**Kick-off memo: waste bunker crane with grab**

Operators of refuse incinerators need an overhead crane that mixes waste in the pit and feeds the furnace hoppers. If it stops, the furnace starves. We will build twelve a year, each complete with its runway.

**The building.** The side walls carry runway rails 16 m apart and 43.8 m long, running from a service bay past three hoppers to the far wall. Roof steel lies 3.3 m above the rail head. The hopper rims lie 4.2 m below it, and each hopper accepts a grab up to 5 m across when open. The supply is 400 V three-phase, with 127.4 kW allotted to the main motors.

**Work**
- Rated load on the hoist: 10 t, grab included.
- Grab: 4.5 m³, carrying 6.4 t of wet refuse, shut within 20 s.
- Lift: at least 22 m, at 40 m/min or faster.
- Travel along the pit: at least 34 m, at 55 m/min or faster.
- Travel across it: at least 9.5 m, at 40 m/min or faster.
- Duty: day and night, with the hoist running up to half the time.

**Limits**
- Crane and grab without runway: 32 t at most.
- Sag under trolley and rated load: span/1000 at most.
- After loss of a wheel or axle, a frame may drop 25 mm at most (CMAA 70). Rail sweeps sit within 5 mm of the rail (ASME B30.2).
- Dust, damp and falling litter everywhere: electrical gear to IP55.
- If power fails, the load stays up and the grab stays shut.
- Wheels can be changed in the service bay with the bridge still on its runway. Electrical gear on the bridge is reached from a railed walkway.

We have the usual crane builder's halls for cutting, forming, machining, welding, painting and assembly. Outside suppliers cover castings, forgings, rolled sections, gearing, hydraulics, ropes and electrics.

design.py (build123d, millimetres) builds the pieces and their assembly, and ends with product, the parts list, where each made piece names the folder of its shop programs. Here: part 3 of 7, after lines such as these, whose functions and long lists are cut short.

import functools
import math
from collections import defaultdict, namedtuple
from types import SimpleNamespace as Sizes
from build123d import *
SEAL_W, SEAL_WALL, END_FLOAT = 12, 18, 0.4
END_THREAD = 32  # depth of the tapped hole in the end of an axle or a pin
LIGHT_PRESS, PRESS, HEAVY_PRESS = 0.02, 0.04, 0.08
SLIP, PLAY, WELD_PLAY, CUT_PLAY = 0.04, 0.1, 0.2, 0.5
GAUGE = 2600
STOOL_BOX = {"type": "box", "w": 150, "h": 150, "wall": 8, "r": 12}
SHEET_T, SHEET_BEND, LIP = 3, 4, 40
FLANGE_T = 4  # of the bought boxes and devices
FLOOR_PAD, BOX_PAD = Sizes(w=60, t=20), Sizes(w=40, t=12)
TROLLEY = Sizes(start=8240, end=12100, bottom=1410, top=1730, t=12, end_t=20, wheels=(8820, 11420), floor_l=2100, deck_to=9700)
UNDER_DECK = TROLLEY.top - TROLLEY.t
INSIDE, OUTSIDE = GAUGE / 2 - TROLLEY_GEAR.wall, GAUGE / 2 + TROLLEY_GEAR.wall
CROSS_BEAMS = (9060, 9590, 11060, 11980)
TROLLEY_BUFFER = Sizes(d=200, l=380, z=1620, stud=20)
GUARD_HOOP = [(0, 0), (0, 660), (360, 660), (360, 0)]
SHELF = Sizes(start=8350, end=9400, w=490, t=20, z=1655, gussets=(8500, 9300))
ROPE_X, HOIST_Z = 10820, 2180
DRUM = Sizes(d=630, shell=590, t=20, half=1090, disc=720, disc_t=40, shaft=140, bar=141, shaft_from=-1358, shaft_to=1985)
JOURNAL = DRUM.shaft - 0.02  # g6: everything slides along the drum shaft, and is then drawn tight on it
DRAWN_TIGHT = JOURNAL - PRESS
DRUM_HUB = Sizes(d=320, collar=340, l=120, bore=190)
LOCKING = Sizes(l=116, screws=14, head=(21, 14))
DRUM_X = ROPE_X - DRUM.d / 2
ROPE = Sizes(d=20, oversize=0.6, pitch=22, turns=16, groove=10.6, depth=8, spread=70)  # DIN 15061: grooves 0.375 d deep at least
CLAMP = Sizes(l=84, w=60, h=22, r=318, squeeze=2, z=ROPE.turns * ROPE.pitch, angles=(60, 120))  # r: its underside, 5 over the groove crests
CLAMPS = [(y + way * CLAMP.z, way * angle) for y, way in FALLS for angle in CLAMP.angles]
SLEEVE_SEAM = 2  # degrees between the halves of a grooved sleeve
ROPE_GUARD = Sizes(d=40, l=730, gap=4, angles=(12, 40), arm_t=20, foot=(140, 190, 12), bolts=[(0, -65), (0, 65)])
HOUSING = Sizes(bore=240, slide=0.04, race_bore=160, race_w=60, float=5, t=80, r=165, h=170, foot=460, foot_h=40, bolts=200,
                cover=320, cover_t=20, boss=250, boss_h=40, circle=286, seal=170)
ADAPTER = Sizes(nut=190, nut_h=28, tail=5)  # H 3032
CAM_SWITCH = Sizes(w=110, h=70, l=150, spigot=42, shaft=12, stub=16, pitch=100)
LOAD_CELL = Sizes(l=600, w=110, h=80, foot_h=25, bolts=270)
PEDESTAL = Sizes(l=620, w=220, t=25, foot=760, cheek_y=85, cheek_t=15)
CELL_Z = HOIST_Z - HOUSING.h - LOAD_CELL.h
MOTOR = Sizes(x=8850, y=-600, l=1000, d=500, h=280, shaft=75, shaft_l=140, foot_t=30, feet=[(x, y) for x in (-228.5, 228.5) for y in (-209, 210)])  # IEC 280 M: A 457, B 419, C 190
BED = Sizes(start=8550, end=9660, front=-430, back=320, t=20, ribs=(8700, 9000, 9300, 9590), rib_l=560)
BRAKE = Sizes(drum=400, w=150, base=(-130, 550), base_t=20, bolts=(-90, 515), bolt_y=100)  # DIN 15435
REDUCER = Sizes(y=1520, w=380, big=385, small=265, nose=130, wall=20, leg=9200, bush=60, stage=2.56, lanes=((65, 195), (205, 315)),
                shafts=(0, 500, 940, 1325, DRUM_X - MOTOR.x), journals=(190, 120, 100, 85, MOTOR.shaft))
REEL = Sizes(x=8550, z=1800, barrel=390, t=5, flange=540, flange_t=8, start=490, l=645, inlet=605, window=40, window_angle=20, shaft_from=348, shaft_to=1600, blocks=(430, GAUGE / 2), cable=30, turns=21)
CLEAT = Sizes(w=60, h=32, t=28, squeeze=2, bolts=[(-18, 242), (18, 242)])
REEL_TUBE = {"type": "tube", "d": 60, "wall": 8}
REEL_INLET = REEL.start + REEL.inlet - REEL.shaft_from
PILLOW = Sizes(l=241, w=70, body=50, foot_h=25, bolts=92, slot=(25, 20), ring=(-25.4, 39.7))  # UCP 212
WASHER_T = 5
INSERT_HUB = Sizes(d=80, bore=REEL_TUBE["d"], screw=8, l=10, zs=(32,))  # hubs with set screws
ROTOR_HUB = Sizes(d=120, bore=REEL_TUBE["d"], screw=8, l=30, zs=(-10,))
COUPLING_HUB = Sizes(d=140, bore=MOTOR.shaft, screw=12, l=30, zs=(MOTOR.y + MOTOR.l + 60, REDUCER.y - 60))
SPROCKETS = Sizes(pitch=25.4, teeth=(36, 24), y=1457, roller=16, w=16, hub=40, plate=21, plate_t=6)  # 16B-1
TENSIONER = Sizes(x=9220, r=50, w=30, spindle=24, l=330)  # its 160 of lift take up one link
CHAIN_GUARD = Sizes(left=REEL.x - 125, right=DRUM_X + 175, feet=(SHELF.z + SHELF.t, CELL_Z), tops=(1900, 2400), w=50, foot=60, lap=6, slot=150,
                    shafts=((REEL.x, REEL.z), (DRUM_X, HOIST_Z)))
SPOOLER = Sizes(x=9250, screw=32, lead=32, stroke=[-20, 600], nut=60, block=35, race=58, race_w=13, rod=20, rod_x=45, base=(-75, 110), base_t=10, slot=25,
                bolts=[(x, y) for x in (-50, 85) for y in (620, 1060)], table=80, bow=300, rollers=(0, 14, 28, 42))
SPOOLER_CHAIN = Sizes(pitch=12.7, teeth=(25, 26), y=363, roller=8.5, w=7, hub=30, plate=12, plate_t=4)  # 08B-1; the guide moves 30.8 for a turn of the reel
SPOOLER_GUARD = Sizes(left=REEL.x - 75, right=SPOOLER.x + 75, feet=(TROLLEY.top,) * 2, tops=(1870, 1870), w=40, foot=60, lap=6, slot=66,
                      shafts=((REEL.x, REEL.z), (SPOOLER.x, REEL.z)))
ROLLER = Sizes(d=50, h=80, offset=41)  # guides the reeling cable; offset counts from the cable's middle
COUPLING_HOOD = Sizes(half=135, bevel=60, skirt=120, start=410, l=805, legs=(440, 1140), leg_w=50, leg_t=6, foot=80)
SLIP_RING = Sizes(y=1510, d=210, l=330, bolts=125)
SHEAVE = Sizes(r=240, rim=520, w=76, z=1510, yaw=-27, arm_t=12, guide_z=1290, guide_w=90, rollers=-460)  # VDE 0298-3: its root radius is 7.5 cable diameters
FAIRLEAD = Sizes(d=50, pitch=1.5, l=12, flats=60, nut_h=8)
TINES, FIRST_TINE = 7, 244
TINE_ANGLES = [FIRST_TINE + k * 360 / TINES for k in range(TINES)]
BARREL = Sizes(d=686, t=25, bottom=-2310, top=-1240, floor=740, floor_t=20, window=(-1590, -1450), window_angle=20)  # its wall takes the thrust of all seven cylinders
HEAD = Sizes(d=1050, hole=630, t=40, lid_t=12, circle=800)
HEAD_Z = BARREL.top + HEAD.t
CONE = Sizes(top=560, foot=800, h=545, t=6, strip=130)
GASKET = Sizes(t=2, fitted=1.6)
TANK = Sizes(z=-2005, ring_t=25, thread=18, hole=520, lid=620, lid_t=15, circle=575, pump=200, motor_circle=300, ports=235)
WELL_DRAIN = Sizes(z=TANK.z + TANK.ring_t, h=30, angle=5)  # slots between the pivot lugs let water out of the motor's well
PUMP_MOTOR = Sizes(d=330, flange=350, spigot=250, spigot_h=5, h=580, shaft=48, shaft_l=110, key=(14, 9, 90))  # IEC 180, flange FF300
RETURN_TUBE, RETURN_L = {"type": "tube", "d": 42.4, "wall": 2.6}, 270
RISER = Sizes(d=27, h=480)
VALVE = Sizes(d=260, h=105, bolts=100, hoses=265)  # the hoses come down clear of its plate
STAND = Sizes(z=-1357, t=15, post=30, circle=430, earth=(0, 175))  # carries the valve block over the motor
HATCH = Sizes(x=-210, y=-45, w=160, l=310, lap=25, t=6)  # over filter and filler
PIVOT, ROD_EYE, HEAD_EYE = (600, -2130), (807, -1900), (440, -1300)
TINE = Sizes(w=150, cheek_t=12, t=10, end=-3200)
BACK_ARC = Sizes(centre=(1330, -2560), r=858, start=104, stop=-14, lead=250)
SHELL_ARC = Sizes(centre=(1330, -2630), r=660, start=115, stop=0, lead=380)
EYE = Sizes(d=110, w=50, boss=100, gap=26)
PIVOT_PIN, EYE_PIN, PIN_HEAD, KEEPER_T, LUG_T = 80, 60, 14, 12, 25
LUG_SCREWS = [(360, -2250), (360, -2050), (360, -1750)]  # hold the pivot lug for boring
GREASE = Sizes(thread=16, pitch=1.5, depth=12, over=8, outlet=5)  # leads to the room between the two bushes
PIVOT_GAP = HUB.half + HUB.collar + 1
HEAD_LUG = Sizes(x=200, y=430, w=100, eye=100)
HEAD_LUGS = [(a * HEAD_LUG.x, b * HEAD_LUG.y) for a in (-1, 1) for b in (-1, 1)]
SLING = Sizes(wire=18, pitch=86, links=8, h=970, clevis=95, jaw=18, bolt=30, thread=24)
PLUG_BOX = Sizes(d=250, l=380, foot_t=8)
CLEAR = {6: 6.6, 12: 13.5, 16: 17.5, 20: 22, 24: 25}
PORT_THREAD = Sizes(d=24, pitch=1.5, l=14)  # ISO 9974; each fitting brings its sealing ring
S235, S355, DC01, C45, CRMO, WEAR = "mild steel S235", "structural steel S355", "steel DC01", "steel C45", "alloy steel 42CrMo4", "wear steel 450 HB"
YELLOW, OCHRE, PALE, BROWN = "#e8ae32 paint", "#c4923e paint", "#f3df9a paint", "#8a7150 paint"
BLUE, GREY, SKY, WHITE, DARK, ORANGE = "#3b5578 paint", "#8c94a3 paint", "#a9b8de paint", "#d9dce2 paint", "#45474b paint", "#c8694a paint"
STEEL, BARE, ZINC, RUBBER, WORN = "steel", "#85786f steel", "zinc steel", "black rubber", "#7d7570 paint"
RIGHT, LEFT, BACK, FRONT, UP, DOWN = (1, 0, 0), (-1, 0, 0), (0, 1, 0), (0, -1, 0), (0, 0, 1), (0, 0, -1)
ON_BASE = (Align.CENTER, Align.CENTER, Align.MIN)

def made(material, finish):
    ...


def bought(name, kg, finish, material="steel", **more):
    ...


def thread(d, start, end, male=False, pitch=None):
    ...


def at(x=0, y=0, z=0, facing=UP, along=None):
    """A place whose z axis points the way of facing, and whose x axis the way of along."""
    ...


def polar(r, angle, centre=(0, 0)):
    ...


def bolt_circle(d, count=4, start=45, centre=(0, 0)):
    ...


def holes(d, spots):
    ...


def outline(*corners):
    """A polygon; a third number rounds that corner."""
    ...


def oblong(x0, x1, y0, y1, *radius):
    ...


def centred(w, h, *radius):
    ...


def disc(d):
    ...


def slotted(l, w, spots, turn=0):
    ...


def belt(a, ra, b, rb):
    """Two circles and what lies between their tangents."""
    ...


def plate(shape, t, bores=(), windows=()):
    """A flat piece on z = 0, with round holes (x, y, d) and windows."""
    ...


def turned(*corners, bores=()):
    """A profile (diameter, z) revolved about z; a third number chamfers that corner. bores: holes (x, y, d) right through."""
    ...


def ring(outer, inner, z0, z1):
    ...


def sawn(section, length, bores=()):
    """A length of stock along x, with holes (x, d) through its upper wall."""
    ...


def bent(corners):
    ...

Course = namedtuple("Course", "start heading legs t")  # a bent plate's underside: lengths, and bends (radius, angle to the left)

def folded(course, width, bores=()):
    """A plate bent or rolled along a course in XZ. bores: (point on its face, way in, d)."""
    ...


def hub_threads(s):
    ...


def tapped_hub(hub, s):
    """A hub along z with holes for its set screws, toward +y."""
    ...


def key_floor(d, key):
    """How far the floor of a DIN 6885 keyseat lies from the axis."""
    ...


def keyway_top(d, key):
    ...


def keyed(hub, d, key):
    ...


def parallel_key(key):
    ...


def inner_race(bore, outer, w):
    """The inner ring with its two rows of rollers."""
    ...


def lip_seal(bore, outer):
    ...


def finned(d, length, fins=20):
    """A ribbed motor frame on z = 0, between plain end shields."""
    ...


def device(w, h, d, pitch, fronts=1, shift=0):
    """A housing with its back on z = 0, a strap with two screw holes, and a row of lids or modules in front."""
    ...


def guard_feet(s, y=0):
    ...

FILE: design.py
@made(S355, PALE)
def make_pedestal_cheek():
    s, top = PEDESTAL, CELL_Z - PEDESTAL.t
    return plate(outline((-s.foot / 2, TROLLEY.top), (s.foot / 2, TROLLEY.top), (s.foot / 2 - 20, top, 90), (20 - s.foot / 2, top, 90)), s.cheek_t)


@made(S355, PALE)
def make_pedestal_top():
    return plate(centred(PEDESTAL.l, PEDESTAL.w), PEDESTAL.t, [(side * LOAD_CELL.bolts, 0, 20) for side in (-1, 1)])


BRAKE_BOLTS = [(x, side * BRAKE.bolt_y) for x in BRAKE.bolts for side in (-1, 1)]


@made(S355, PALE)
def make_brake_stool():
    return sawn(STOOL_BOX, BRAKE.base[1] - BRAKE.base[0])


@made(S355, PALE)
def make_stool_top():
    return plate(oblong(*BRAKE.base, -BRAKE.bolt_y - 25, BRAKE.bolt_y + 25), BED.t, holes(16, BRAKE_BOLTS))


REDUCER_MID = REDUCER.y + REDUCER.w / 2
SLIP_RING_BOLTS = [(REEL.x + side * SLIP_RING.bolts, SLIP_RING.y + SLIP_RING.l / 2) for side in (-1, 1)]
SHELF_TOP = SHELF.z + SHELF.t
GUARD_FEET = guard_feet(CHAIN_GUARD, SPROCKETS.y)


@made(S355, PALE)
def make_shelf():  # takes the reducer's torque and carries the slip rings
    return plate(oblong(SHELF.start, SHELF.end, OUTSIDE, OUTSIDE + SHELF.w), SHELF.t,
                 [*holes(CLEAR[24], [(REDUCER.leg, REDUCER_MID), (TENSIONER.x, SPROCKETS.y)]), *holes(12, [*SLIP_RING_BOLTS, GUARD_FEET[0][:2]])])


@made(S355, PALE)
def make_shelf_gusset():
    return plate(outline((0, TROLLEY.bottom + 15), (SHELF.w - 20, SHELF.z - 50), (SHELF.w - 20, SHELF.z), (0, SHELF.z)), SHELF.t)


@made(S235, WHITE)
def make_guard_hoop():
    return bent(GUARD_HOOP)


@bought("crane bumper 200 x 380 with M20 stud", 24, PALE, threads=[thread(20, (0, 0, 0), (0, 0, -TROLLEY.end_t), True)])
def make_trolley_buffer():
    s = TROLLEY_BUFFER
    return turned((0, -TROLLEY.end_t), (s.stud, -TROLLEY.end_t), (s.stud, 0), (s.d, 0), (s.d, 20), (s.d / 2, 20), (s.d / 2, 110), (0.85 * s.d, 110, 8),
                  (0.85 * s.d, s.l - 70), (s.d, s.l - 70), (s.d, s.l, 15), (0, s.l))


# Hoist. Pieces that turn lie along their own z, which points to the back of the crane, with y up.

def on_drum(r, z, angle):
    """A place that looks outward from the drum, with its x along the axis."""
    return Rot(0, 0, angle) * at(r, 0, z, RIGHT, UP)


@made(S355, DARK)
def make_drum_shell():
    shell = ring(DRUM.shell, DRUM.shell - 2 * DRUM.t, -DRUM.half, DRUM.half)
    with BuildPart() as piece:
        add(shell)
        with Locations(*[on_drum(0, *clamp) for clamp in CLAMPS]):
            Cylinder(16 / 2, DRUM.shell, align=ON_BASE, mode=Mode.SUBTRACT)
    return piece.part


@made(S355, DARK)
def make_drum_disc():
    """Welded to its hub from both sides before it closes the shell. 10 t bend it by 26 MPa there, which the weld bears without end."""
    return plate(disc(DRUM.disc), DRUM.disc_t, [(0, 0, DRUM_HUB.d + 2 * CUT_PLAY)])


@made(S355, DARK)
def make_drum_hub():
    s, seat = DRUM_HUB, -DRUM.disc_t / 2
    return turned((s.bore, -s.l / 2, 1), (s.collar, -s.l / 2, 2), (s.collar, seat), (s.d, seat), (s.d, s.l / 2, 2), (s.bore, s.l / 2, 1))


@bought("self-centring locking assembly 140 x 190 x 116, 64 kNm", 11.5, STEEL)
def make_locking_assembly():  # its slit cones and their screws are one piece, drawn tight
    s, bore, outer = LOCKING, DRAWN_TIGHT, DRUM_HUB.bore + PRESS
    cones = turned((bore, -s.l / 2, 1), (outer, -s.l / 2, 1), (outer, s.l / 2), (bore, s.l / 2))
    with BuildPart() as piece:
        add(cones)
        with Locations((0, 0, s.l / 2)), PolarLocations((DRUM.shaft + DRUM_HUB.bore) / 4, s.screws):
            Cylinder(s.head[0] / 2, s.head[1], align=ON_BASE)
    return piece.part


HUB_MID = DRUM.half + DRUM.disc_t / 2
JOURNAL_FROM = HUB_MID - LOCKING.l / 2


@made(CRMO, STEEL)
def make_drum_shaft():
    """Quenched and tempered, without weld or keyway. Only the two journals are ground. The height limit screws into its idle end."""
    # it is too long for the lathe, so the lead-in chamfers are in the bores that slide over it
    floor = DRUM.shaft_from + END_THREAD
    near, far = ([(JOURNAL, end), (JOURNAL, side * JOURNAL_FROM), (DRUM.bar, side * JOURNAL_FROM)] for side, end in ((-1, DRUM.shaft_from), (1, DRUM.shaft_to)))
    return turned((0, floor), (CAM_SWITCH.shaft, floor), (CAM_SWITCH.shaft, DRUM.shaft_from), *near, *far[::-1], (0, DRUM.shaft_to))


def half_sleeve():  # the lathe can't swing the drum, so its grooves are split sleeves, drawn down on the shell and welded
    floor = (DRUM.d - ROPE.d - ROPE.oversize) / 2
    with BuildPart() as piece:
        with BuildSketch(Plane.XZ.rotated((0, 0, SLEEVE_SEAM / 2))):
            with Locations((DRUM.shell / 2, -1.5 * ROPE.pitch)):
                Rectangle(floor + ROPE.depth - DRUM.shell / 2, (ROPE.turns + 3) * ROPE.pitch, align=Align.MIN)
            with Locations(*[(floor + ROPE.groove, k * ROPE.pitch) for k in range(-1, ROPE.turns + 2)]):
                RegularPolygon(ROPE.groove, 8, mode=Mode.SUBTRACT)
        revolve(revolution_arc=180 - SLEEVE_SEAM)
        with Locations(*[on_drum(0, CLAMP.z, angle) for angle in CLAMP.angles]):
            Cylinder(CLEAR[16] / 2, DRUM.shell, align=ON_BASE, mode=Mode.SUBTRACT)
    return piece.part


@bought("half of a split weld-on grooved drum sleeve for 20 mm rope, S355, right hand, 19 turns", 41, DARK)
def make_grooved_sleeve():
    return half_sleeve()


@bought("half of a split weld-on grooved drum sleeve for 20 mm rope, S355, left hand, 19 turns", 41, DARK)
def make_left_grooved_sleeve():
    return half_sleeve()


def coil(d, wire, pitch, turns, in_groove=False):
    """One layer of rope or cable on a drum; each turn is a ring with eight flats for the strands."""
    with BuildPart() as piece:
        with BuildSketch(Plane.XZ):
            with Locations(*[(d / 2, k * pitch) for k in range(turns)]):
                RegularPolygon(wire / 2, 8, major_radius=in_groove, rotation=0 if in_groove else 22.5)
            with Locations((d / 2, 0)):
                Rectangle(wire / 10, (turns - 1) * pitch, align=(Align.CENTER, Align.MIN))
        revolve()
    return piece.part


@bought("two-groove drum rope clamp for 20 mm rope", 0.75, ZINC)
def make_rope_clamp():
    """It bridges two turns and touches nothing else, so that all of its bolt's 50 kN press the rope: each clamp holds 10 kN."""
    s = CLAMP
    with BuildPart() as piece:
        Box(s.l, s.w, s.h, align=ON_BASE)
        Hole(CLEAR[16] / 2)
        with Locations(*[at(side * ROPE.pitch, 0, DRUM.d / 2 - s.squeeze - s.r, FRONT) for side in (-1, 1)]):
            Hole(ROPE.d / 2)
    return piece.part


@bought("galvanised wire rope 20 mm, 6 x 36 IWRC, 37 m", 62, ZINC)
def make_wire_rope():
    """Its tail skips the groove in which the clamps' bolts stand, and is flattened under the clamps."""
    turns, clamp = coil(DRUM.d, ROPE.d, ROPE.pitch, ROPE.turns, in_groove=True), make_rope_clamp()
    with BuildPart() as piece:
        add(turns)
        with BuildSketch(Plane.XZ):
            with Locations((DRUM.d / 2, CLAMP.z + ROPE.pitch)):
                RegularPolygon(ROPE.d / 2, 8)
        revolve()
        with Locations(on_drum(DRUM.d / 2, CLAMP.z, -90)):
            Box(2 * ROPE.pitch, CLAMP.w, ROPE.d / 4, align=ON_BASE)
        with Locations(*[on_drum(CLAMP.r, CLAMP.z, angle) for angle in CLAMP.angles]):
            add(clamp, mode=Mode.SUBTRACT)
    return piece.part


GUARD_BARS = [polar((DRUM.d + ROPE.d + ROPE_GUARD.d) / 2 + ROPE_GUARD.gap, angle) for angle in ROPE_GUARD.angles]
GUARD_SEAT = (CROSS_BEAMS[2] - DRUM_X, 0, UNDER_DECK + FLOOR_PAD.t - HOIST_Z)


@made(S235, DARK)
def make_rope_guard_bar():  # lies closer over the turns than the grooves are deep, so that a slack rope can't leave its groove
    return sawn({"type": "round", "d": ROPE_GUARD.d}, ROPE_GUARD.l)


@made(S355, DARK)
def make_rope_guard_arm():  # counts from the drum's axis
    x, z = GUARD_SEAT[0], GUARD_SEAT[2] + ROPE_GUARD.foot[2]
    shape = outline((x - 55, z), (x + 55, z), (410, 130, 80), (275, 310, 40), (150, 200), (290, 50))
    return plate(shape, ROPE_GUARD.arm_t, [(0, 0, DRUM.d - ROPE.d / 2), *holes(ROPE_GUARD.d + WELD_PLAY, GUARD_BARS)])


@made(S355, DARK)
def make_rope_guard_foot():
    return plate(centred(*ROPE_GUARD.foot[:2], 10), ROPE_GUARD.foot[2], holes(CLEAR[12], ROPE_GUARD.bolts))


@made(C45, PALE)
def make_drum_housing():
    s = HOUSING
    with BuildPart() as piece:
        with BuildSketch():
            Circle(s.r)
            Rectangle(2 * s.r, s.h, align=(Align.CENTER, Align.MAX))
            with Locations((0, -s.h)):
                Rectangle(s.foot, s.foot_h, align=(Align.CENTER, Align.MIN))
        extrude(amount=s.t)
        Hole((s.bore + s.slide) / 2)
        with Locations(*bolt_circle(s.circle)):
            Hole(CLEAR[12] / 2)
        with Locations(*[at(side * s.bolts, -s.h, s.t / 2, FRONT) for side in (-1, 1)]):
            Hole(CLEAR[20] / 2)
        with Locations(at(0, s.r, s.t / 2, BACK)):  # leads grease to the groove in the bearing's outer ring
            Hole(GREASE.thread / 2, GREASE.depth)
            Hole((GREASE.thread - GREASE.pitch) / 2, s.r)
    return piece.part


def housing_cover(middle, bores=()):
    """Its spigot leaves the bearing room to float; at the reducer's end two locating rings fill that room."""
    s, spigot, floor = HOUSING, (HOUSING.race_w - HOUSING.t) / 2 + HOUSING.float, HOUSING.boss_h - SEAL_W - 3
    return turned((s.bore - 20, spigot), (s.bore - 2 * PLAY, spigot, 1), (s.bore - 2 * PLAY, 0), (s.cover, 0), (s.cover, s.cover_t, 2), (s.boss, s.cover_t), (s.boss, s.boss_h, 2),
                  *middle, (middle[-1][0], floor), (s.bore - 20, floor), bores=[*holes(CLEAR[12], bolt_circle(s.circle)), *bores])


@made(C45, PALE)
def make_housing_cover():
    s = HOUSING
    return housing_cover([(s.seal, s.boss_h, 1), (s.seal, s.boss_h - SEAL_W), (DRUM.shaft + 10, s.boss_h - SEAL_W)])


CAM_SWITCH_BOLTS = bolt_circle(CAM_SWITCH.pitch, 2, 90)


@made(C45, PALE)
def make_limit_cover():
    return housing_cover([(CAM_SWITCH.spigot + PLAY, HOUSING.boss_h, 1)], holes(6, CAM_SWITCH_BOLTS))


LIMIT_SWITCH = "geared cam limit switch 24 V, 15:1, four positive-break contacts, with sliding coupling, IP66"
SHAFT_END = -DRUM.shaft_from - (GAUGE + HOUSING.t) / 2 - HOUSING.boss_h  # from the face of the limit cover


@bought(LIMIT_SWITCH, 1.6, PALE, "aluminium")
def make_height_limit():
    s, case = CAM_SWITCH, device(CAM_SWITCH.w, CAM_SWITCH.h, CAM_SWITCH.l, CAM_SWITCH.pitch)
    with BuildPart() as piece:
        add(case)
        Cylinder(s.spigot / 2, 2 * FLANGE_T)
        Cylinder((s.shaft + PLAY) / 2, s.l, mode=Mode.SUBTRACT)
    return piece.part


@bought(LIMIT_SWITCH, 0.15, STEEL, threads=[thread(CAM_SWITCH.shaft, (0, 0, SHAFT_END), (0, 0, SHAFT_END - CAM_SWITCH.stub), True)])
def make_height_limit_shaft():
    d, tip, top = CAM_SWITCH.shaft, SHAFT_END - CAM_SWITCH.stub, CAM_SWITCH.l / 2 - HOUSING.float
    return turned((0, tip), (d, tip), (d, SHAFT_END), (2 * d, SHAFT_END), (2 * d, SHAFT_END + d), (d, SHAFT_END + d), (d, top), (0, top))


@bought("shaft seal DIN 3760 140 x 170 x 12", 0.11, RUBBER, "rubber NBR")
def make_inner_drum_seal():
    return lip_seal(JOURNAL, HOUSING.seal)


@bought("shaft seal DIN 3760 with dust lip 140 x 170 x 12", 0.12, RUBBER, "rubber NBR")
def make_outer_drum_seal():
    return lip_seal(JOURNAL, HOUSING.seal)


DRUM_BEARING = "spherical roller bearing 23032 K W33, 160 x 240 x 60, on adapter sleeve H 3032 with lock nut"


@bought(DRUM_BEARING, 3.8, STEEL)
def make_drum_outer_ring():
    s, lip = HOUSING, 3 - PLAY
    track = s.bore - (s.bore - s.race_bore) / 4
    half = [(track, lip), (track - 8, lip), (track - 8, 0), (s.bore, 0, 2)]
    return turned(*half, *[(c[0], s.race_w - c[1], *c[2:]) for c in half[::-1]])


@bought(DRUM_BEARING, 11, STEEL)
def make_drum_inner_ring():  # in one piece with its tapered sleeve and lock nut, drawn tight
    s, top = HOUSING, HOUSING.race_w + ADAPTER.nut_h
    race = inner_race(s.race_bore, s.bore, s.race_w)
    adapter = turned((DRAWN_TIGHT, -ADAPTER.tail, 1), (s.race_bore + 5, -ADAPTER.tail), (s.race_bore + 5, s.race_w), (ADAPTER.nut, s.race_w, 5), (ADAPTER.nut, top), (DRAWN_TIGHT, top))
    with BuildPart() as piece:
        add([race, adapter])
        with Locations((0, 0, s.race_w)), PolarLocations(ADAPTER.nut / 2, 4):
            Box(10, 14, ADAPTER.nut_h, align=ON_BASE, mode=Mode.SUBTRACT)
    return piece.part


@bought("locating ring FRB 5/240", 0.25, STEEL)
def make_locating_ring():
    return ring(HOUSING.bore - PLAY, HOUSING.bore - 18, 0, HOUSING.float)

@bought("pillow block load cell 200 kN, 10 V, IP67", 30, "stainless steel",
        threads=[thread(20, (side * HOUSING.bolts, 0, LOAD_CELL.h), (side * HOUSING.bolts, 0, LOAD_CELL.h - 40)) for side in (-1, 1)])
def make_load_cell():
    """The one beside the reducer carries 97 kN at 10 t, and 160 kN at the hoist's peak torque."""
    s = LOAD_CELL
    with BuildPart() as piece:
        Box(s.l, s.w, s.foot_h, align=ON_BASE)
        Box(HOUSING.foot, s.w, s.h, align=ON_BASE)
        with GridLocations(2 * s.bolts, 0, 2, 1):
            Hole(CLEAR[20] / 2)
        with Locations((0, 0, s.h)), GridLocations(2 * HOUSING.bolts, 0, 2, 1):
            Hole(20 / 2, 40)
        with Locations(*[at(x, 0, s.h / 2, FRONT) for x in (-s.l / 6, s.l / 6)]):
            Hole(s.h / 4)
    return piece.part


HOIST_MOTOR = "high-output crane motor 400 V 90 kW in S3 60%, 985 rpm, IEC 280 feet, with thermal protector and encoder, IP55"
HOIST_REDUCER = "shaft-mounted four-stage helical hoist reducer 43:1, 40 kNm, hollow shaft 140 with shrink disc"
MOTOR_KEY = (20, 12, 110)
CENTRES = DRUM_X - MOTOR.x


def keyed_shaft(z0, z1, key_z):
    """A bought unit's shaft with its key in place."""
    key = Pos(key_floor(MOTOR.shaft, MOTOR_KEY), 0, key_z) * parallel_key(MOTOR_KEY)
    with BuildPart() as piece:
        with Locations((0, 0, z0)):
            Cylinder(MOTOR.shaft / 2, z1 - z0, align=ON_BASE)
        add(key)
    return piece.part


@bought(HOIST_MOTOR, 520, "#aab0b6 paint")
def make_hoist_stator():
    s, cowl = MOTOR, 0.25 * MOTOR.l
    frame, hood = Pos(0, 0, cowl) * finned(s.d, s.l - cowl, 28), turned((0, 0), (s.d, 0, 50), (s.d, cowl), (0, cowl))
    with BuildPart() as piece:
        add([frame, hood])
        for x, y in s.feet:
            with Locations((0.8 * x, s.foot_t / 2 - s.h, y - s.y)):
                Box(170, s.foot_t, 100)
            with Locations((0.6 * x, 70 - s.h, y - s.y)):
                Box(60, 130, 100)
            with Locations(at(x, -s.h, y - s.y, BACK)):
                Cylinder(CLEAR[20] / 2, s.foot_t, align=ON_BASE, mode=Mode.SUBTRACT)
        with Locations((-0.52 * s.d, 0, 0.65 * s.l)):
            Box(170, 220, 240)
        with Locations((0, 0, 0.35 * s.l)):
            Cylinder(0.3 * s.d + 1, 0.55 * s.l, align=ON_BASE, mode=Mode.SUBTRACT)
        Hole(s.shaft / 2 + PLAY)
    return piece.part


@bought(HOIST_MOTOR, 260, STEEL)
def make_hoist_rotor():
    s = MOTOR
    shaft = keyed_shaft(1, s.l + s.shaft_l, s.l + s.shaft_l / 2)
    with BuildPart() as piece:
        add(shaft)
        with Locations((0, 0, 0.35 * s.l + 1)):
            Cylinder(0.3 * s.d, 0.55 * s.l - 2, align=ON_BASE)
    return piece.part


@bought(HOIST_MOTOR, 1.5, GREY)
def make_hoist_encoder():
    return turned((0, 0), (115, 0), (115, -70, 5), (0, -70))


@bought("gear coupling with spacer shaft and brake drum 400, bores 75 with keyways", 115, DARK, threads=hub_threads(COUPLING_HUB))
def make_hoist_coupling():
    z0, z1, drum, hub, bore = MOTOR.y + MOTOR.l + 5, REDUCER.y - 5, (GAUGE - BRAKE.w) / 2, COUPLING_HUB.d, MOTOR.shaft + SLIP
    blank = turned((bore, z0), (hub, z0), (hub, z0 + 110), (220, z0 + 110), (220, z0 + 170), (115, z0 + 170), (115, drum), (BRAKE.drum, drum),
                   (BRAKE.drum, drum + BRAKE.w), (BRAKE.drum - 30, drum + BRAKE.w), (BRAKE.drum - 30, drum + 25), (hub, drum + 25), (hub, z1), (bore, z1))
    return tapped_hub(keyed(blank, MOTOR.shaft, MOTOR_KEY), COUPLING_HUB)


@bought("shoe brake DIN 15435, 400 mm, 2200 Nm, spring set, with thruster 400 V 450 W, IP55", 120, GREY)
def make_hoist_brake():
    s, r = BRAKE, BRAKE.drum / 2
    base = oblong(*s.base, -s.bolt_y - 20, s.bolt_y + 20)
    levers = outline((-120, 0), (-r - 60, 160), (-r - 60, 560), (460, 560), (460, 520), (r + 60, 520), (r + 60, 160), (120, 0), (70, 0), (r + 15, 180), (r + 15, 520),
                     (-r - 15, 520), (-r - 15, 180), (-70, 0))
    with BuildPart() as piece:
        extrude(base, s.base_t)
        with Locations(*BRAKE_BOLTS):
            Hole(CLEAR[16] / 2)
        extrude(Plane.XZ * levers, 30, both=True)
        with BuildSketch(Plane.XZ):
            with Locations((0, MOTOR.h)):
                Circle(r + 30)
                Circle(r + 0.5, mode=Mode.SUBTRACT)
                Rectangle(3 * r, 1.15 * r, mode=Mode.INTERSECT)
        extrude(amount=s.w / 2 - 5, both=True)
        with Locations((400, 0, 0)):
            Cylinder(80, 430, align=ON_BASE)
            Cylinder(15, 530, align=ON_BASE)
    return piece.part


LEG_FOOT = (DRUM_X - REDUCER.leg, SHELF_TOP + REDUCER.bush - HOIST_Z, REDUCER.w / 2)


@bought(HOIST_REDUCER, 620, DARK, threads=[thread(24, LEG_FOOT, (LEG_FOOT[0], LEG_FOOT[1] + 50, LEG_FOOT[2]))])
def make_reducer_case():
    s = REDUCER
    waist = (s.shafts[-2], 0)
    side, sump = (belt((0, 0), s.big - wall, waist, s.small - wall) + belt(waist, s.small - wall, (CENTRES, 0), s.nose - wall) for wall in (0, s.wall))
    with BuildPart() as piece:
        extrude(Plane.XY.offset(30) * side, s.w - 60, dir=UP)
        with Locations(((CENTRES + s.nose - s.big) / 2, 0, 5)):
            Box(CENTRES + s.big + s.nose + 70, 50, s.w - 10, align=ON_BASE)
        for x, d in zip(s.shafts, s.journals):
            with Locations((x, 0, s.w / 2)):
                Cylinder(d / 2 + 60, s.w)
                Cylinder(d / 2 + PLAY, s.w - 2 * s.wall, mode=Mode.SUBTRACT)
        extrude(Plane.XY.offset(30 + s.wall) * sump, s.w - 60 - 2 * s.wall, dir=UP, mode=Mode.SUBTRACT)
        with Locations(at(*LEG_FOOT, BACK)):
            Box(120, 120, 200, align=ON_BASE)
            Cylinder(24 / 2, 50, align=ON_BASE, mode=Mode.SUBTRACT)
        Hole(s.journals[0] / 2 + PLAY)
        with Locations((CENTRES, 0, 0)):
            Cylinder(MOTOR.shaft / 2 + PLAY, s.w - 30, align=ON_BASE, mode=Mode.SUBTRACT)
    return piece.part


def geared(k, shaft=None):
    """The reducer's shaft k, counted from the drum, with its pinion and its wheel as pitch cylinders."""
    s = REDUCER
    shaft = shaft or ring(s.journals[k], 0, s.wall + PLAY, s.w - s.wall - PLAY)
    with BuildPart() as piece:
        add(shaft)
        for stage, share in ((k - 1, 1), (k, s.stage)):
            if 0 <= stage < len(s.shafts) - 1:
                with BuildSketch(Plane.XY.offset(s.lanes[stage % 2][0])):
                    Circle((s.shafts[stage + 1] - s.shafts[stage]) * share / (1 + s.stage) - PLAY)
                    Circle(s.journals[k] / 2 - 1, mode=Mode.SUBTRACT)
                extrude(amount=s.lanes[stage % 2][1] - s.lanes[stage % 2][0])
    return piece.part


@bought(HOIST_REDUCER, 320, STEEL)
def make_reducer_output():
    """The hollow shaft is a sliding fit; its end is drawn as the shrink disc closes it."""
    s, d = REDUCER, REDUCER.journals[0]
    return geared(0, turned((DRUM.shaft, 0, 1), (d, 0), (d, s.w + 1), (300, s.w + 1), (300, s.w + 75, 3),
                            (DRAWN_TIGHT, s.w + 75), (DRAWN_TIGHT, s.w - 40), (DRUM.shaft, s.w - 50)))


@bought(HOIST_REDUCER, 190, STEEL)
def make_slow_gear_shaft():
    return geared(1)


@bought(HOIST_REDUCER, 130, STEEL)
def make_middle_gear_shaft():
    return geared(2)


@bought(HOIST_REDUCER, 85, STEEL)
def make_fast_gear_shaft():
    return geared(3)


@bought(HOIST_REDUCER, 30, STEEL)
def make_reducer_input():
    return geared(4, keyed_shaft(-MOTOR.shaft_l, REDUCER.w - REDUCER.wall - PLAY, -MOTOR.shaft_l / 2))


@bought("steel-sleeved torque arm bush 110 x 60", 2.5, DARK)
def make_reducer_bush():
    return ring(110, CLEAR[24], 0, REDUCER.bush)


@made(S235, DARK)
def make_reel_barrel():
    """The cable's dead end goes in through the window."""
    s = REEL
    shell, window = ring(s.barrel, s.barrel - 2 * s.t, 0, s.l), Plane.XZ * oblong(s.barrel / 4, s.barrel, s.inlet - s.window / 2, s.inlet + s.window / 2)
    with BuildPart() as piece:
        add(shell)
        revolve(Rot(0, 0, 90 - s.window_angle / 2) * window, Axis.Z, s.window_angle, mode=Mode.SUBTRACT)
    return piece.part


@made(S235, WHITE)
def make_reel_flange():
    return plate(disc(REEL.flange), REEL.flange_t, [(0, 0, REEL_TUBE["d"] + WELD_PLAY), *holes(56, bolt_circle(170, 6)), *holes(6, CLEAT.bolts)])


@made(S355, STEEL)
def make_reel_shaft():  # hollow, for the cores that go to the slip rings
    return sawn(REEL_TUBE, REEL.shaft_to - REEL.shaft_from, [(REEL_INLET, 25)])


@bought("reeling cable 4 x 16 + 8 x 1.5 mm2, 400 V, 34 m", 45, RUBBER, "rubber")
def make_reeling_cable():
    return coil(REEL.barrel + REEL.cable, REEL.cable, (REEL.l - REEL.cable) / (REEL.turns - 1), REEL.turns)


@bought("drum cleat for 30 mm cable", 0.13, "aluminium", "aluminium")
def make_cable_cleat():  # anchors the last dead turn
    foot = REEL.barrel / 2 + REEL.cable - CLEAT.squeeze
    return plate(oblong(-CLEAT.w / 2, CLEAT.w / 2, foot, foot + CLEAT.h, 6), CLEAT.t, holes(CLEAR[6], CLEAT.bolts))


@bought("pillow block bearing UCP 212", 3.4, BLUE)
def make_pillow_block():
    s, h = PILLOW, REEL.z - TROLLEY.top
    with BuildPart() as piece:
        Cylinder(h - 2, s.body)
        with Locations((0, s.foot_h / 2 - h, 0)):
            Box(s.l, s.foot_h, s.w)
        Hole((INSERT_HUB.d + PLAY) / 2)
        with BuildSketch(Plane.XZ), GridLocations(2 * s.bolts, 0, 2, 1):
            SlotOverall(*s.slot)
        extrude(amount=h, mode=Mode.SUBTRACT)
    return piece.part


@bought("pillow block bearing UCP 212", 1.1, STEEL, threads=hub_threads(INSERT_HUB))
def make_pillow_insert():
    return tapped_hub(ring(INSERT_HUB.d, INSERT_HUB.bore + SLIP, *PILLOW.ring), INSERT_HUB)


@bought("hardened washer DIN 6340, 13 x 35 x 5", 0.033, ZINC)
def make_slot_washer():
    return ring(35, 13, 0, WASHER_T)


@bought("ribbed tube plug for a 44 mm bore", 0.02, "black plastic", "LDPE")
def make_tube_plug():
    d, bore = REEL_TUBE["d"] - 2, REEL_TUBE["d"] - 2 * REEL_TUBE["wall"] + HEAVY_PRESS
    return turned((0, -20), (bore, -20, 2), (bore, 0), (d, 0), (d, 5, 2), (0, 5))


def pitch_radii(s):
    return [s.pitch / 2 / math.sin(math.pi / teeth) for teeth in s.teeth]


def sprocket(s, k, bore):
    teeth, r = s.teeth[k], pitch_radii(s)[k]
    with BuildPart() as piece:
        with BuildSketch():
            Circle(r + s.roller / 4)
            with PolarLocations(r, teeth):
                Circle(s.roller / 2 + 0.5, mode=Mode.SUBTRACT)
        extrude(amount=s.w / 2, both=True)
        Cylinder(r - s.plate / 2, s.hub)
        Hole(bore / 2)
    return piece.part


@bought("sprocket 16B-1, 36 teeth, with clamping bush 140", 16, STEEL)
def make_drum_sprocket():
    return sprocket(SPROCKETS, 0, DRAWN_TIGHT)


@bought("sprocket 16B-1, 24 teeth, on a friction torque limiter set to 180 Nm, with clamping bush 60", 7.5, STEEL)
def make_reel_sprocket():
    """It slips at 860 N in the cable, so that rope stretch, a tilted grab or a snag can't load the cable; the hanging cable pulls 350 N at most."""
    # hub, linings and cup springs are one piece with it
    return sprocket(SPROCKETS, 1, REEL_TUBE["d"] - PRESS)


@bought("sprocket 08B-1, 25 teeth, with clamping bush 60", 0.9, STEEL)
def make_spooler_pinion():
    return sprocket(SPOOLER_CHAIN, 0, REEL_TUBE["d"] - PRESS)


@bought("sprocket 08B-1, 26 teeth, with clamping bush 32", 1.4, STEEL)
def make_spooler_sprocket():
    return sprocket(SPOOLER_CHAIN, 1, SPOOLER.screw - PRESS)


def chain(s, other):
    first, second = pitch_radii(s)
    outer, middle, inner = (belt((0, 0), first + k * s.plate / 2, other, second + k * s.plate / 2) for k in (1, 0, -1))
    rollers = [run @ (k * s.pitch / run.length) for run in middle.edges().filter_by(GeomType.LINE) for k in range(4, int(run.length / s.pitch) - 3, 4)]
    with BuildPart() as piece:
        with BuildSketch(Plane.XY.offset(s.w / 2 + 0.5), Plane.XY.offset(-s.w / 2 - 0.5 - s.plate_t)):
            add(outer)
            add(inner, mode=Mode.SUBTRACT)
        extrude(amount=s.plate_t)
        with Locations(*rollers):
            Cylinder(s.roller / 2, s.w + 2)
    return piece.part


@bought("roller chain 16B-1, 187 links, one of them cranked", 11, "blackened steel")
def make_roller_chain():
    return chain(SPROCKETS, (DRUM_X - REEL.x, REEL.z - HOIST_Z))


@bought("roller chain 08B-1, 136 links", 1.2, "blackened steel")
def make_spooler_chain():
    return chain(SPOOLER_CHAIN, (REEL.x - SPOOLER.x, 0))


def shoe_height():
    """Of the middle of the tensioner's shoe, when it touches the lower run of a new chain."""
    (big, small), run, rise = pitch_radii(SPROCKETS), DRUM_X - REEL.x, HOIST_Z - REEL.z
    slope = math.atan2(rise, run) - math.asin((big - small) / math.hypot(run, rise))
    return REEL.z + (TENSIONER.x - REEL.x) * math.tan(slope) - (small + SPROCKETS.plate / 2 + TENSIONER.r) / math.cos(slope)


@bought("chain tensioner for 16B-1: polyethylene-faced shoe on an M24 spindle", 1.6, ZINC, threads=[thread(TENSIONER.spindle, (0, 0, 0), (0, 0, -TENSIONER.l), True)])
def make_chain_tensioner():
    s = TENSIONER
    with BuildPart() as piece:
        Cylinder(s.r, s.w, rotation=(90, 0, 0))
        split(bisect_by=Plane.XY)
        Cylinder(s.spindle / 2, s.l, align=(Align.CENTER, Align.CENTER, Align.MAX))
    return piece.part


SPOOLING_UNIT = "cable spooling unit with sealed left-hand ball screw 32 x 32, stroke 620, and roller bow R300"
FIRST_TURN = REEL.start + REEL.cable / 2
SPOOLER_ENDS = [FIRST_TURN + end + side * (SPOOLER.nut / 2 + SPOOLER.block) for side, end in zip((-1, 1), SPOOLER.stroke)]
SPOOLER_RACES = [at(0, end - side * SPOOLER.block / 2, 0, BACK) for side, end in zip((-1, 1), SPOOLER_ENDS)]


def on_bow(angle, inward=0):
    """A point of the cable's way round the spooler's roller bow."""
    return polar(SPOOLER.bow - inward, 90 - angle, (0, -SPOOLER.bow))


@bought(SPOOLING_UNIT, 19, GREY)
def make_spooler_frame():  # its slots set the chain
    s, (near, far), foot = SPOOLER, SPOOLER_ENDS, TROLLEY.top - REEL.z
    base, block = plate(oblong(*s.base, near, far), s.base_t, windows=[slotted(s.slot, CLEAR[12], s.bolts)]), oblong(-s.screw, s.rod_x + s.rod, foot, s.screw)
    with BuildPart() as piece:
        add(Pos(0, 0, foot) * base)
        for y in (near, far - s.block):
            extrude(Plane.XZ.offset(-y) * block, s.block, dir=BACK)
        with Locations(at(s.rod_x, near, 0, BACK)):
            Cylinder(s.rod / 2, far - near, align=ON_BASE)
        with Locations(at(0, near, 0, BACK)):
            Cylinder((s.screw + s.race) / 4, far - near, align=ON_BASE, mode=Mode.SUBTRACT)
        with Locations(*SPOOLER_RACES):
            Cylinder(s.race / 2, s.race_w, mode=Mode.SUBTRACT)
    return piece.part


@bought(SPOOLING_UNIT, 0.13, STEEL)
def make_spooler_bearing():  # 60/32-2RS; its rings and balls are one piece
    s = SPOOLER
    return ring(s.race, s.screw + PLAY, -s.race_w / 2, s.race_w / 2)


@bought(SPOOLING_UNIT, 5, STEEL)
def make_spooler_screw():
    return ring(SPOOLER.screw, 0, REEL.shaft_from, SPOOLER_ENDS[1])


@bought(SPOOLING_UNIT, 9, GREY)
def make_spooler_carriage():  # stands square before the turn that is being wound, so that the cable lies in one layer
    s = SPOOLER
    body = oblong(-s.screw, s.rod_x + s.rod, -s.screw, s.table)
    table = outline((-s.screw, 65), (s.rod_x, 65), on_bow(s.rollers[-1] + 6), on_bow(s.rollers[-1] + 6, 70), on_bow(s.rollers[-2], 70), (-s.screw, -70))
    with BuildPart() as piece:
        extrude(Plane.XZ * body, s.nut / 2, both=True)
        extrude(Plane.XY.offset(s.table) * table, s.base_t, dir=DOWN)
        with Locations((0, ROLLER.offset, s.table), *[(*on_bow(angle, ROLLER.offset), s.table) for angle in s.rollers]):
            Cylinder(ROLLER.d / 2, ROLLER.h, align=ON_BASE)
        for x, d in ((0, s.screw), (s.rod_x, s.rod)):
            with Locations(at(x, 0, 0, BACK)):
                Hole((d + PLAY) / 2)
    return piece.part


@bought("polyamide guide roller 50 x 80 on ball bearings, with M12 stud", 0.3, "white plastic", threads=[thread(12, (0, 0, 0), (0, 0, -SHEAVE.arm_t), True)])
def make_guide_roller():  # roller and stud are one piece
    s = ROLLER
    return turned((0, -SHEAVE.arm_t), (12, -SHEAVE.arm_t), (12, 0), (22, 0), (22, 6), (s.d, 6), (s.d, 6 + s.h, 3), (0, 6 + s.h))


def guard_course(s):
    r, length, rise = SHEET_BEND + SHEET_T, s.right - s.left, s.tops[1] - s.tops[0]
    slope = math.degrees(math.atan2(rise, length))
    backs = [SHEET_BEND * math.tan(math.radians(45 + side * slope / 2)) for side in (-1, 1)]
    legs = [s.foot - r, (r, 90), s.tops[0] - s.feet[0] - r - backs[0], (SHEET_BEND, slope - 90), math.hypot(length, rise) - sum(backs),
            (SHEET_BEND, -slope - 90), s.tops[1] - s.feet[1] - r - backs[1], (r, 90), s.foot - r]
    return Course((s.left - s.foot, s.feet[0]), 0, legs, SHEET_T)


def guard_band(s):
    return folded(guard_course(s), s.w, [(foot, UP, CLEAR[12]) for foot in guard_feet(s)])


def guard_cheek(s):
    half, left, right, (low, high) = s.slot / 2, s.left - s.lap, s.right + s.lap, (z + 2 * s.lap for z in s.feet)
    slots = [corner for (x, z), foot in zip(s.shafts, (low, high))
             for corner in ((x - half, foot), (x - half, z + half, 0.9 * half), (x + half, z + half, 0.9 * half), (x + half, foot))]
    return plate(outline((left, low), *slots, (right, high), (right, s.tops[1] + s.lap, 10), (left, s.tops[0] + s.lap, 10)), SHEET_T)


@made(DC01, DARK)
def make_guard_band():  # with its two bolts out, the guard tilts up and bares the chain
    return guard_band(CHAIN_GUARD)


@made(DC01, DARK)
def make_guard_cheek():
    return guard_cheek(CHAIN_GUARD)


@made(DC01, PALE)
def make_spooler_guard_band():
    return guard_band(SPOOLER_GUARD)


@made(DC01, PALE)
def make_spooler_guard_cheek():
    return guard_cheek(SPOOLER_GUARD)


def hood_course():
    s, bend, back = COUPLING_HOOD, (SHEET_BEND, -45), SHEET_BEND * math.tan(math.pi / 8)
    side, slope, top = s.skirt + s.half - s.bevel - back, s.bevel * math.sqrt(2) - 2 * back, 2 * (s.half - s.bevel - back)
    return Course((-s.half, -s.skirt), 90, [side, bend, slope, bend, top, bend, slope, bend, side], SHEET_T)


def hood_leg_course():
    s, r, h = COUPLING_HOOD, 2.5 * COUPLING_HOOD.leg_t, HOIST_Z - TROLLEY.top
    return Course((0, h), -90, [h - r, (r, 90), s.foot - r], s.leg_t)


HOOD_SIDE, HOOD_BOLT = MOTOR.x + COUPLING_HOOD.half + SHEET_T, COUPLING_HOOD.foot - FLOOR_PAD.w / 2
HOOD_FEET = [(HOOD_SIDE + HOOD_BOLT, y) for y in COUPLING_HOOD.legs]


@made(DC01, DARK)
def make_coupling_hood():
    return folded(hood_course(), COUPLING_HOOD.l)


@made(S235, DARK)
def make_hood_leg():
    return folded(hood_leg_course(), COUPLING_HOOD.leg_w, [((HOOD_BOLT, 0, 0), UP, CLEAR[12])])


@made(S355, PALE)
def make_guard_bracket():
    s = CHAIN_GUARD
    return plate(oblong(-s.w / 2, s.w / 2, (GAUGE + PEDESTAL.w) / 2 - SPROCKETS.y, s.w / 2), SHELF.t, [(0, 0, 12)])


SLIP_RINGS = "slip ring unit 400 V 4 x 63 A + 8 x 10 A with flexible driver and terminal box, IP65"


@bought(SLIP_RINGS, 14, GREY)
def make_slip_ring_housing():
    s, h = SLIP_RING, REEL.z - SHELF_TOP
    with BuildPart() as piece:
        Cylinder(s.d / 2, s.l, align=ON_BASE)
        with Locations((0, 0, s.l)):
            Box(120, 120, 110, align=ON_BASE)
        with Locations(at(0, -h, s.l / 2, BACK)):
            Box(2 * s.bolts + 30, 100, 10, align=ON_BASE)
            Box(80, 100, 40, align=ON_BASE)
            with GridLocations(2 * s.bolts, 0, 2, 1):
                Hole(CLEAR[12] / 2)
        Cylinder(ROTOR_HUB.d / 2 + PLAY, s.l - 20, align=ON_BASE, mode=Mode.SUBTRACT)
    return piece.part


@bought(SLIP_RINGS, 6, "brass", threads=hub_threads(ROTOR_HUB))
def make_slip_ring_rotor():
    return tapped_hub(ring(ROTOR_HUB.d, ROTOR_HUB.bore + SLIP, -20, SLIP_RING.l - 21), ROTOR_HUB)


@made(S355, PALE)
def make_sheave_arm():  # x counts from the hanging cable
    r, z, w, nose, top = SHEAVE.r, SHEAVE.z, SHEAVE.guide_w / 2, SHEAVE.rollers - ROLLER.d, UNDER_DECK + 70
    shape = outline((nose, UNDER_DECK), (nose, UNDER_DECK - 50), (-r - 50, z - 50, 40), (-w, SHEAVE.guide_z), (w, SHEAVE.guide_z), (w, UNDER_DECK, 15),
                    (320, UNDER_DECK), (320, top), (-r, top, 40), (nose + 2 * ROLLER.d, UNDER_DECK))
    return plate(shape, SHEAVE.arm_t, [(-r, z, EYE_PIN)])


ROLLER_SPOTS = [(SHEAVE.rollers, side * ROLLER.offset) for side in (-1, 1)]


@made(S355, PALE)
def make_roller_plate():  # its two rollers lead the cable square onto the sheave
    return plate(Pos(SHEAVE.rollers, 0) * centred(ROLLER.d + 10, 2 * HEAD_HALF + 30, 8), SHELF.t, holes(12, ROLLER_SPOTS))


@made(S355, PALE)
def make_cable_guide():
    return plate(centred(SHEAVE.guide_w, 2 * (HEAD_HALF - SHEAVE.arm_t)), SHEAVE.arm_t, [(0, 0, FAIRLEAD.d + CUT_PLAY)])


@bought("polyamide fairlead bush M50 x 1.5 for 30 mm cable", 0.05, "black plastic", "nylon", threads=[thread(FAIRLEAD.d, (0, 0, 4), (0, 0, -FAIRLEAD.l), True, FAIRLEAD.pitch)])
def make_fairlead():
    s, bore, t = FAIRLEAD, REEL.cable + 2, SHEAVE.arm_t
    return turned((bore, -s.l, 5), (s.d, -s.l, 1), (s.d, t), (s.d + 15, t), (s.d + 15, 2 * t), (bore, 2 * t, 5))


@bought("gland lock nut M50 x 1.5, nickel-plated brass", 0.07, ZINC, "brass", threads=[thread(FAIRLEAD.d, (0, 0, 0), (0, 0, FAIRLEAD.nut_h), pitch=FAIRLEAD.pitch)])
def make_fairlead_nut():
    with BuildPart() as piece:
        with BuildSketch():
            RegularPolygon(FAIRLEAD.flats / 2, 6, major_radius=False)
        extrude(amount=FAIRLEAD.nut_h)
        Hole(FAIRLEAD.d / 2)
    return piece.part


@bought("cast polyamide cable sheave, root 450, for 30 mm cable, bore 60", 15, "white plastic", "nylon")
def make_cable_sheave():
    s, root = SHEAVE, 2 * SHEAVE.r - REEL.cable
    half = [(EYE_PIN, s.w / 2, 1), (s.rim, s.w / 2, 2), (s.rim, s.w / 2 - 7), (root, REEL.cable / 3)]
    return turned(*half, *[(c[0], -c[1], *c[2:]) for c in half[::-1]])


# Grab body

LID_BOLTS = bolt_circle(HEAD.circle, TINES, FIRST_TINE + 180 / TINES)
TANK_BOLTS = bolt_circle(TANK.circle, 6, 0)
FILTER_PORT, UNION_PORT, SENSOR_PORT, FILLER_PORT = TANK_PORTS = [polar(TANK.ports, TINE_ANGLES[k] + 180 / TINES) for k in (6, 1, 2, 5)]
STAND_POSTS = [polar(STAND.circle / 2, TINE_ANGLES[k] + 180 / TINES) for k in (0, 3, 4)]
TANK_TOP = TANK.z + TANK.ring_t + GASKET.fitted + TANK.lid_t
HATCH_BOLTS = [(HATCH.x, HATCH.y + side * (HATCH.l + HATCH.lap) / 2) for side in (-1, 1)]
LID_TOP = HEAD_Z + HEAD.lid_t
LID_INLETS = [(190, 25), (240, 35), (225, 85), (165, 85)]
BARREL_OPENINGS = [(BARREL.window_angle, *BARREL.window), (WELL_DRAIN.angle, WELL_DRAIN.z, WELL_DRAIN.z + WELL_DRAIN.h)]  # behind each tine: the hoses' window and the drain


@made(S355, "#6b4a38 paint")
def make_grab_barrel():
    s = BARREL
    shell = ring(s.d, s.d - 2 * s.t, s.bottom, s.top)
    openings = [(angle, Plane.XZ * oblong(s.d / 4, s.d, low, high)) for angle, low, high in BARREL_OPENINGS]
    with BuildPart() as piece:
        add(shell)
        for angle, opening in openings:
            for k in range(TINES):
                revolve(Rot(0, 0, (k + 0.5) * 360 / TINES - angle / 2) * opening, Axis.Z, angle, mode=Mode.SUBTRACT)
    return piece.part


@made(S355, "#6b4a38 paint")
def make_barrel_floor():
    return plate(disc(BARREL.floor), BARREL.floor_t, [(0, 0, PORT_THREAD.d)])


@made(S355, WORN)
def make_tank_ring():  # blind threads, so that no oil passes the gasket
    blank = plate(disc(BARREL.d - 2 * BARREL.t - WELD_PLAY), TANK.ring_t, [(0, 0, TANK.hole)])
    with BuildPart() as piece:
        add(blank)
        with Locations(*[(x, y, TANK.ring_t) for x, y in TANK_BOLTS]):
            Hole(12 / 2, TANK.thread)
    return piece.part


@made("rubber NBR", RUBBER)
def make_tank_gasket():
    return plate(disc(TANK.lid), GASKET.t, [(0, 0, TANK.hole), *holes(CLEAR[12], TANK_BOLTS)])


@made("rubber NBR", RUBBER)
def make_motor_gasket():
    return plate(disc(PUMP_MOTOR.flange), GASKET.t, [(0, 0, PUMP_MOTOR.spigot + 2), *holes(CLEAR[16], bolt_circle(TANK.motor_circle))])


@made(S355, WORN)
def make_stand_post():
    length = STAND.z - TANK_TOP
    bar = sawn({"type": "round", "d": STAND.post}, length)
    with BuildPart() as piece:
        add(bar)
        with Locations(at(length, 0, 0, RIGHT)):
            Hole(12 / 2, TANK.thread)
    return piece.part


@made(S355, WORN)
def make_valve_plate():
    w, r = VALVE.d / 2 - 10, STAND.circle / 2
    side = [(25, -r - 25, 15), (w, -60, 15), (w, r + 3, 15)]
    return plate(outline(*side, *[(-x, y, radius) for x, y, radius in side[::-1]]), STAND.t, [*holes(CLEAR[12], STAND_POSTS), *holes(12, [*VALVE_BOLTS, STAND.earth])])


@made(S355, WORN)
def make_hatch_cover():
    s = HATCH
    return plate(Pos(s.x, s.y) * centred(s.w + 2 * s.lap, s.l + 2 * s.lap, 2 * s.lap), s.t, holes(CLEAR[6], HATCH_BOLTS))


@made(S355, WORN)
def make_tank_lid():  # one bore centres the motor from above and the pump from below
    return plate(disc(TANK.lid), TANK.lid_t, [(0, 0, PUMP_MOTOR.spigot + SLIP), *holes(CLEAR[12], TANK_BOLTS), *holes(CLEAR[16], bolt_circle(TANK.motor_circle)), *holes(PORT_THREAD.d, TANK_PORTS)])


@made(S355, WORN)
def make_head_plate():
    """A ring that takes the four lifting lugs' moments by itself, at 60 MPa."""
    return plate(disc(HEAD.d), HEAD.t, [(0, 0, HEAD.hole), *holes(16, LID_BOLTS)])


def on_barrel(offset):
    """Where a plate that stands offset beside a tine's plane meets the barrel."""
    return math.sqrt((BARREL.d / 2) ** 2 - offset ** 2)


@made(S355, WORN)
def make_pivot_lug():
    root, (r, z) = on_barrel(PIVOT_GAP), PIVOT
    return plate(outline((root, BARREL.bottom), (BARREL.floor / 2 + 20, BARREL.bottom), (r + 140, z - 90, 105), (r - 40, z + 440, 60), (root, z + 500)), LUG_T,
                 [(r, z, PIVOT_PIN), *holes(CLEAR[6], LUG_SCREWS)])


@made(S355, WORN)
def make_cylinder_lug():
    root, (r, z) = on_barrel(EYE.gap), HEAD_EYE
    return plate(outline((root, z - 65), (r + 65, z - 65, 64), (r + 65, BARREL.top), (root, BARREL.top)), LUG_T, [(r, z, EYE_PIN)])


@made(S355, WORN)
def make_head_lug():
    w, top = HEAD_LUG.w / 2, HEAD_LUG.eye + 45
    return plate(outline((-w, 0), (w, 0), (w, top, 45), (-w, top, 45)), LUG_T, [(0, HEAD_LUG.eye, SLING.bolt + CUT_PLAY)])


def cone_corner(r):
    """Where a strip at radius r meets the next panel, seen square to that panel: its distance from the axis and its half width."""
    half = math.pi / TINES
    return r * math.cos(half) + CONE.strip / 2 * math.sin(half), r * math.sin(half) - CONE.strip / 2 * math.cos(half)


@made(S355, WORN)
def make_head_lid():
    corners = [polar(side * CONE.strip / 2, a + 90, polar(CONE.top, a)) for a in TINE_ANGLES for side in (-1, 1)]
    slots = [Pos(x, y) * centred(HEAD_LUG.w + 10, LUG_T + 10, 6) for x, y in HEAD_LUGS]  # the cone lifts off once the chains are unbolted
    hatch = Pos(HATCH.x, HATCH.y) * centred(HATCH.w, HATCH.l, HATCH.lap)
    return plate(outline(*corners), HEAD.lid_t, [*holes(CLEAR[16], LID_BOLTS), *holes(6, HATCH_BOLTS), *holes(12, PLUG_BOLTS), *holes(30, LID_INLETS)], [*slots, hatch])


@made(S355, WORN)
def make_cone_strip():
    return plate(oblong(0, math.hypot(CONE.foot - CONE.top, CONE.h), -CONE.strip / 2, CONE.strip / 2), CONE.t)


@made(S355, WORN)
def make_cone_panel():
    (r0, w0), (r1, w1) = cone_corner(CONE.top), cone_corner(CONE.foot)
    slant = math.hypot(r1 - r0, CONE.h)
    return plate(outline((0, -w0), (slant, -w1), (slant, w1), (0, w0)), CONE.t)


VALVE_BOLTS = bolt_circle(2 * VALVE.bolts, 2, 0)
PLUG_BOLTS = [(150, side * (PLUG_BOX.d / 2 + 25)) for side in (-1, 1)]


@bought("oil-tight flange motor 400 V 22 kW 1470 rpm with thermal protector, IP55", 165, BLUE, threads=[thread(16, (x, y, 0), (x, y, 30)) for x, y in bolt_circle(TANK.motor_circle)])
def make_pump_motor():
    m = PUMP_MOTOR
    frame, key = finned(m.d, m.h), Pos(key_floor(m.shaft, m.key), 0, -m.shaft_l / 2) * parallel_key(m.key)
    with BuildPart() as piece:
        add(frame)
        Cylinder(m.flange / 2, 35, align=ON_BASE)
        Cylinder(m.spigot / 2, 2 * m.spigot_h)
        Cylinder(m.shaft / 2, 2 * m.shaft_l)
        add(key)
        with Locations(*bolt_circle(TANK.motor_circle)):
            Cylinder(16 / 2, 30, align=ON_BASE, mode=Mode.SUBTRACT)
    return piece.part


@bought("axial piston pump 55 L/min at 200 bar, with bell housing, coupling and strainer", 28, DARK)
def make_oil_pump():
    m, t = PUMP_MOTOR, TANK.lid_t
    body = turned((0, -m.shaft_l - 2), (m.shaft, -m.shaft_l - 2), (m.shaft, -m.spigot_h, 1), (m.spigot, -m.spigot_h, 1), (m.spigot, -t), (m.flange, -t), (m.flange, -2 * t), (TANK.pump, -2 * t), (TANK.pump, -110),
                  (150, -130), (150, -240, 10), (50, -240), (50, -270), (110, -270), (110, -325), (0, -325), bores=holes(CLEAR[16], bolt_circle(TANK.motor_circle)))
    with BuildPart() as piece:
        add(body)
        Box(keyway_top(m.shaft, m.key), m.key[0], m.shaft_l, align=(Align.MIN, Align.CENTER, Align.MAX), mode=Mode.SUBTRACT)
    return piece.part


def screwed_can(d, h):
    return turned(*PORT_STUB, (36, 0), (36, 20), (d, 20), (d, h, 5), (0, h))


PORT_STUB = [(0, -PORT_THREAD.l), (PORT_THREAD.d, -PORT_THREAD.l), (PORT_THREAD.d, 0)]
CAN_THREAD = [thread(PORT_THREAD.d, (0, 0, 0), (0, 0, -PORT_THREAD.l), True, PORT_THREAD.pitch)]
FILTER_H, UNION_H, SENSOR_H = 220, 70, 80


@bought("tank-top return oil filter 10 um, 100 L/min", 3, DARK, threads=CAN_THREAD)
def make_oil_filter():
    return screwed_can(76, FILTER_H)


@bought("pressure line union with check valve, 250 bar", 0.5, ZINC, threads=CAN_THREAD)
def make_pressure_union():
    return screwed_can(42, UNION_H)


@bought("drain plug DIN 908 M24 x 1.5 with sealing ring", 0.06, ZINC, threads=CAN_THREAD)
def make_drain_plug():
    return turned(*PORT_STUB, (29, 0), (29, 4), (0, 4))


@bought("tank filler on a riser, with dipstick and a breather valve that opens at 0.7 bar", 1.1, DARK, threads=CAN_THREAD)
def make_breather():
    """The rods' 5.7 L raise the air over the oil to 0.45 bar, so the valve stays shut however the grab lies."""
    s = RISER
    return turned(*PORT_STUB, (36, 0), (36, 20), (s.d, 20), (s.d, s.h), (70, s.h), (70, s.h + 80, 5), (0, s.h + 80))


@made(S235, WORN)
def make_return_pipe():  # leads the filter's oil under the surface, at 1.4 m/s
    return sawn(RETURN_TUBE, RETURN_L)


@bought("tilt and oil temperature sensor 24 V 1 W, IP67", 0.4, ORANGE, threads=CAN_THREAD)
def make_tilt_sensor():
    return screwed_can(56, SENSOR_H)


@bought("hydraulic valve block 250 bar: 4/3 solenoid valve 24 V 30 W, relief and load-holding valves, pressure switch, IP55", 38, ZINC)
def make_valve_block():
    return plate(disc(VALVE.d), VALVE.h, holes(CLEAR[12], VALVE_BOLTS))


@bought("grab plug housing 400 V 63 A with keyed plug and cable grip, IP67", 16, GREY)
def make_plug_box():
    s, foot = PLUG_BOX, oblong(30, 270, -PLUG_BOX.d / 2 - 45, PLUG_BOX.d / 2 + 45, 20)
    with BuildPart() as piece:
        with Locations(at(-30, 0, s.d / 4, RIGHT)):
            Cylinder(s.d / 2, s.l, align=ON_BASE)
        fillet(piece.edges().filter_by(GeomType.CIRCLE), 12)
        split(bisect_by=Plane.XY)
        extrude(foot, s.foot_t)
        Cylinder(28, s.d + 30, align=ON_BASE)
        with Locations(*PLUG_BOLTS):
            Hole(CLEAR[12] / 2)
    return piece.part


# Tines

def tine_course(arc, inside):
    """Along the rim of the cheeks: a straight lead, the arc, and a straight run down to the tip."""
    r, heading = arc.r - inside * TINE.t, arc.start - 90
    tail = (polar(arc.r, arc.stop, arc.centre)[1] - TINE.end) / math.cos(math.radians(arc.stop)) + TINE.t * math.tan(math.radians(arc.stop))
    return Course(polar(-arc.lead, heading, polar(r, arc.start, arc.centre)), heading, [arc.lead, (r, arc.stop - arc.start), tail], TINE.t)


BACK_COURSE, SHELL_COURSE = tine_course(BACK_ARC, False), tine_course(SHELL_ARC, True)
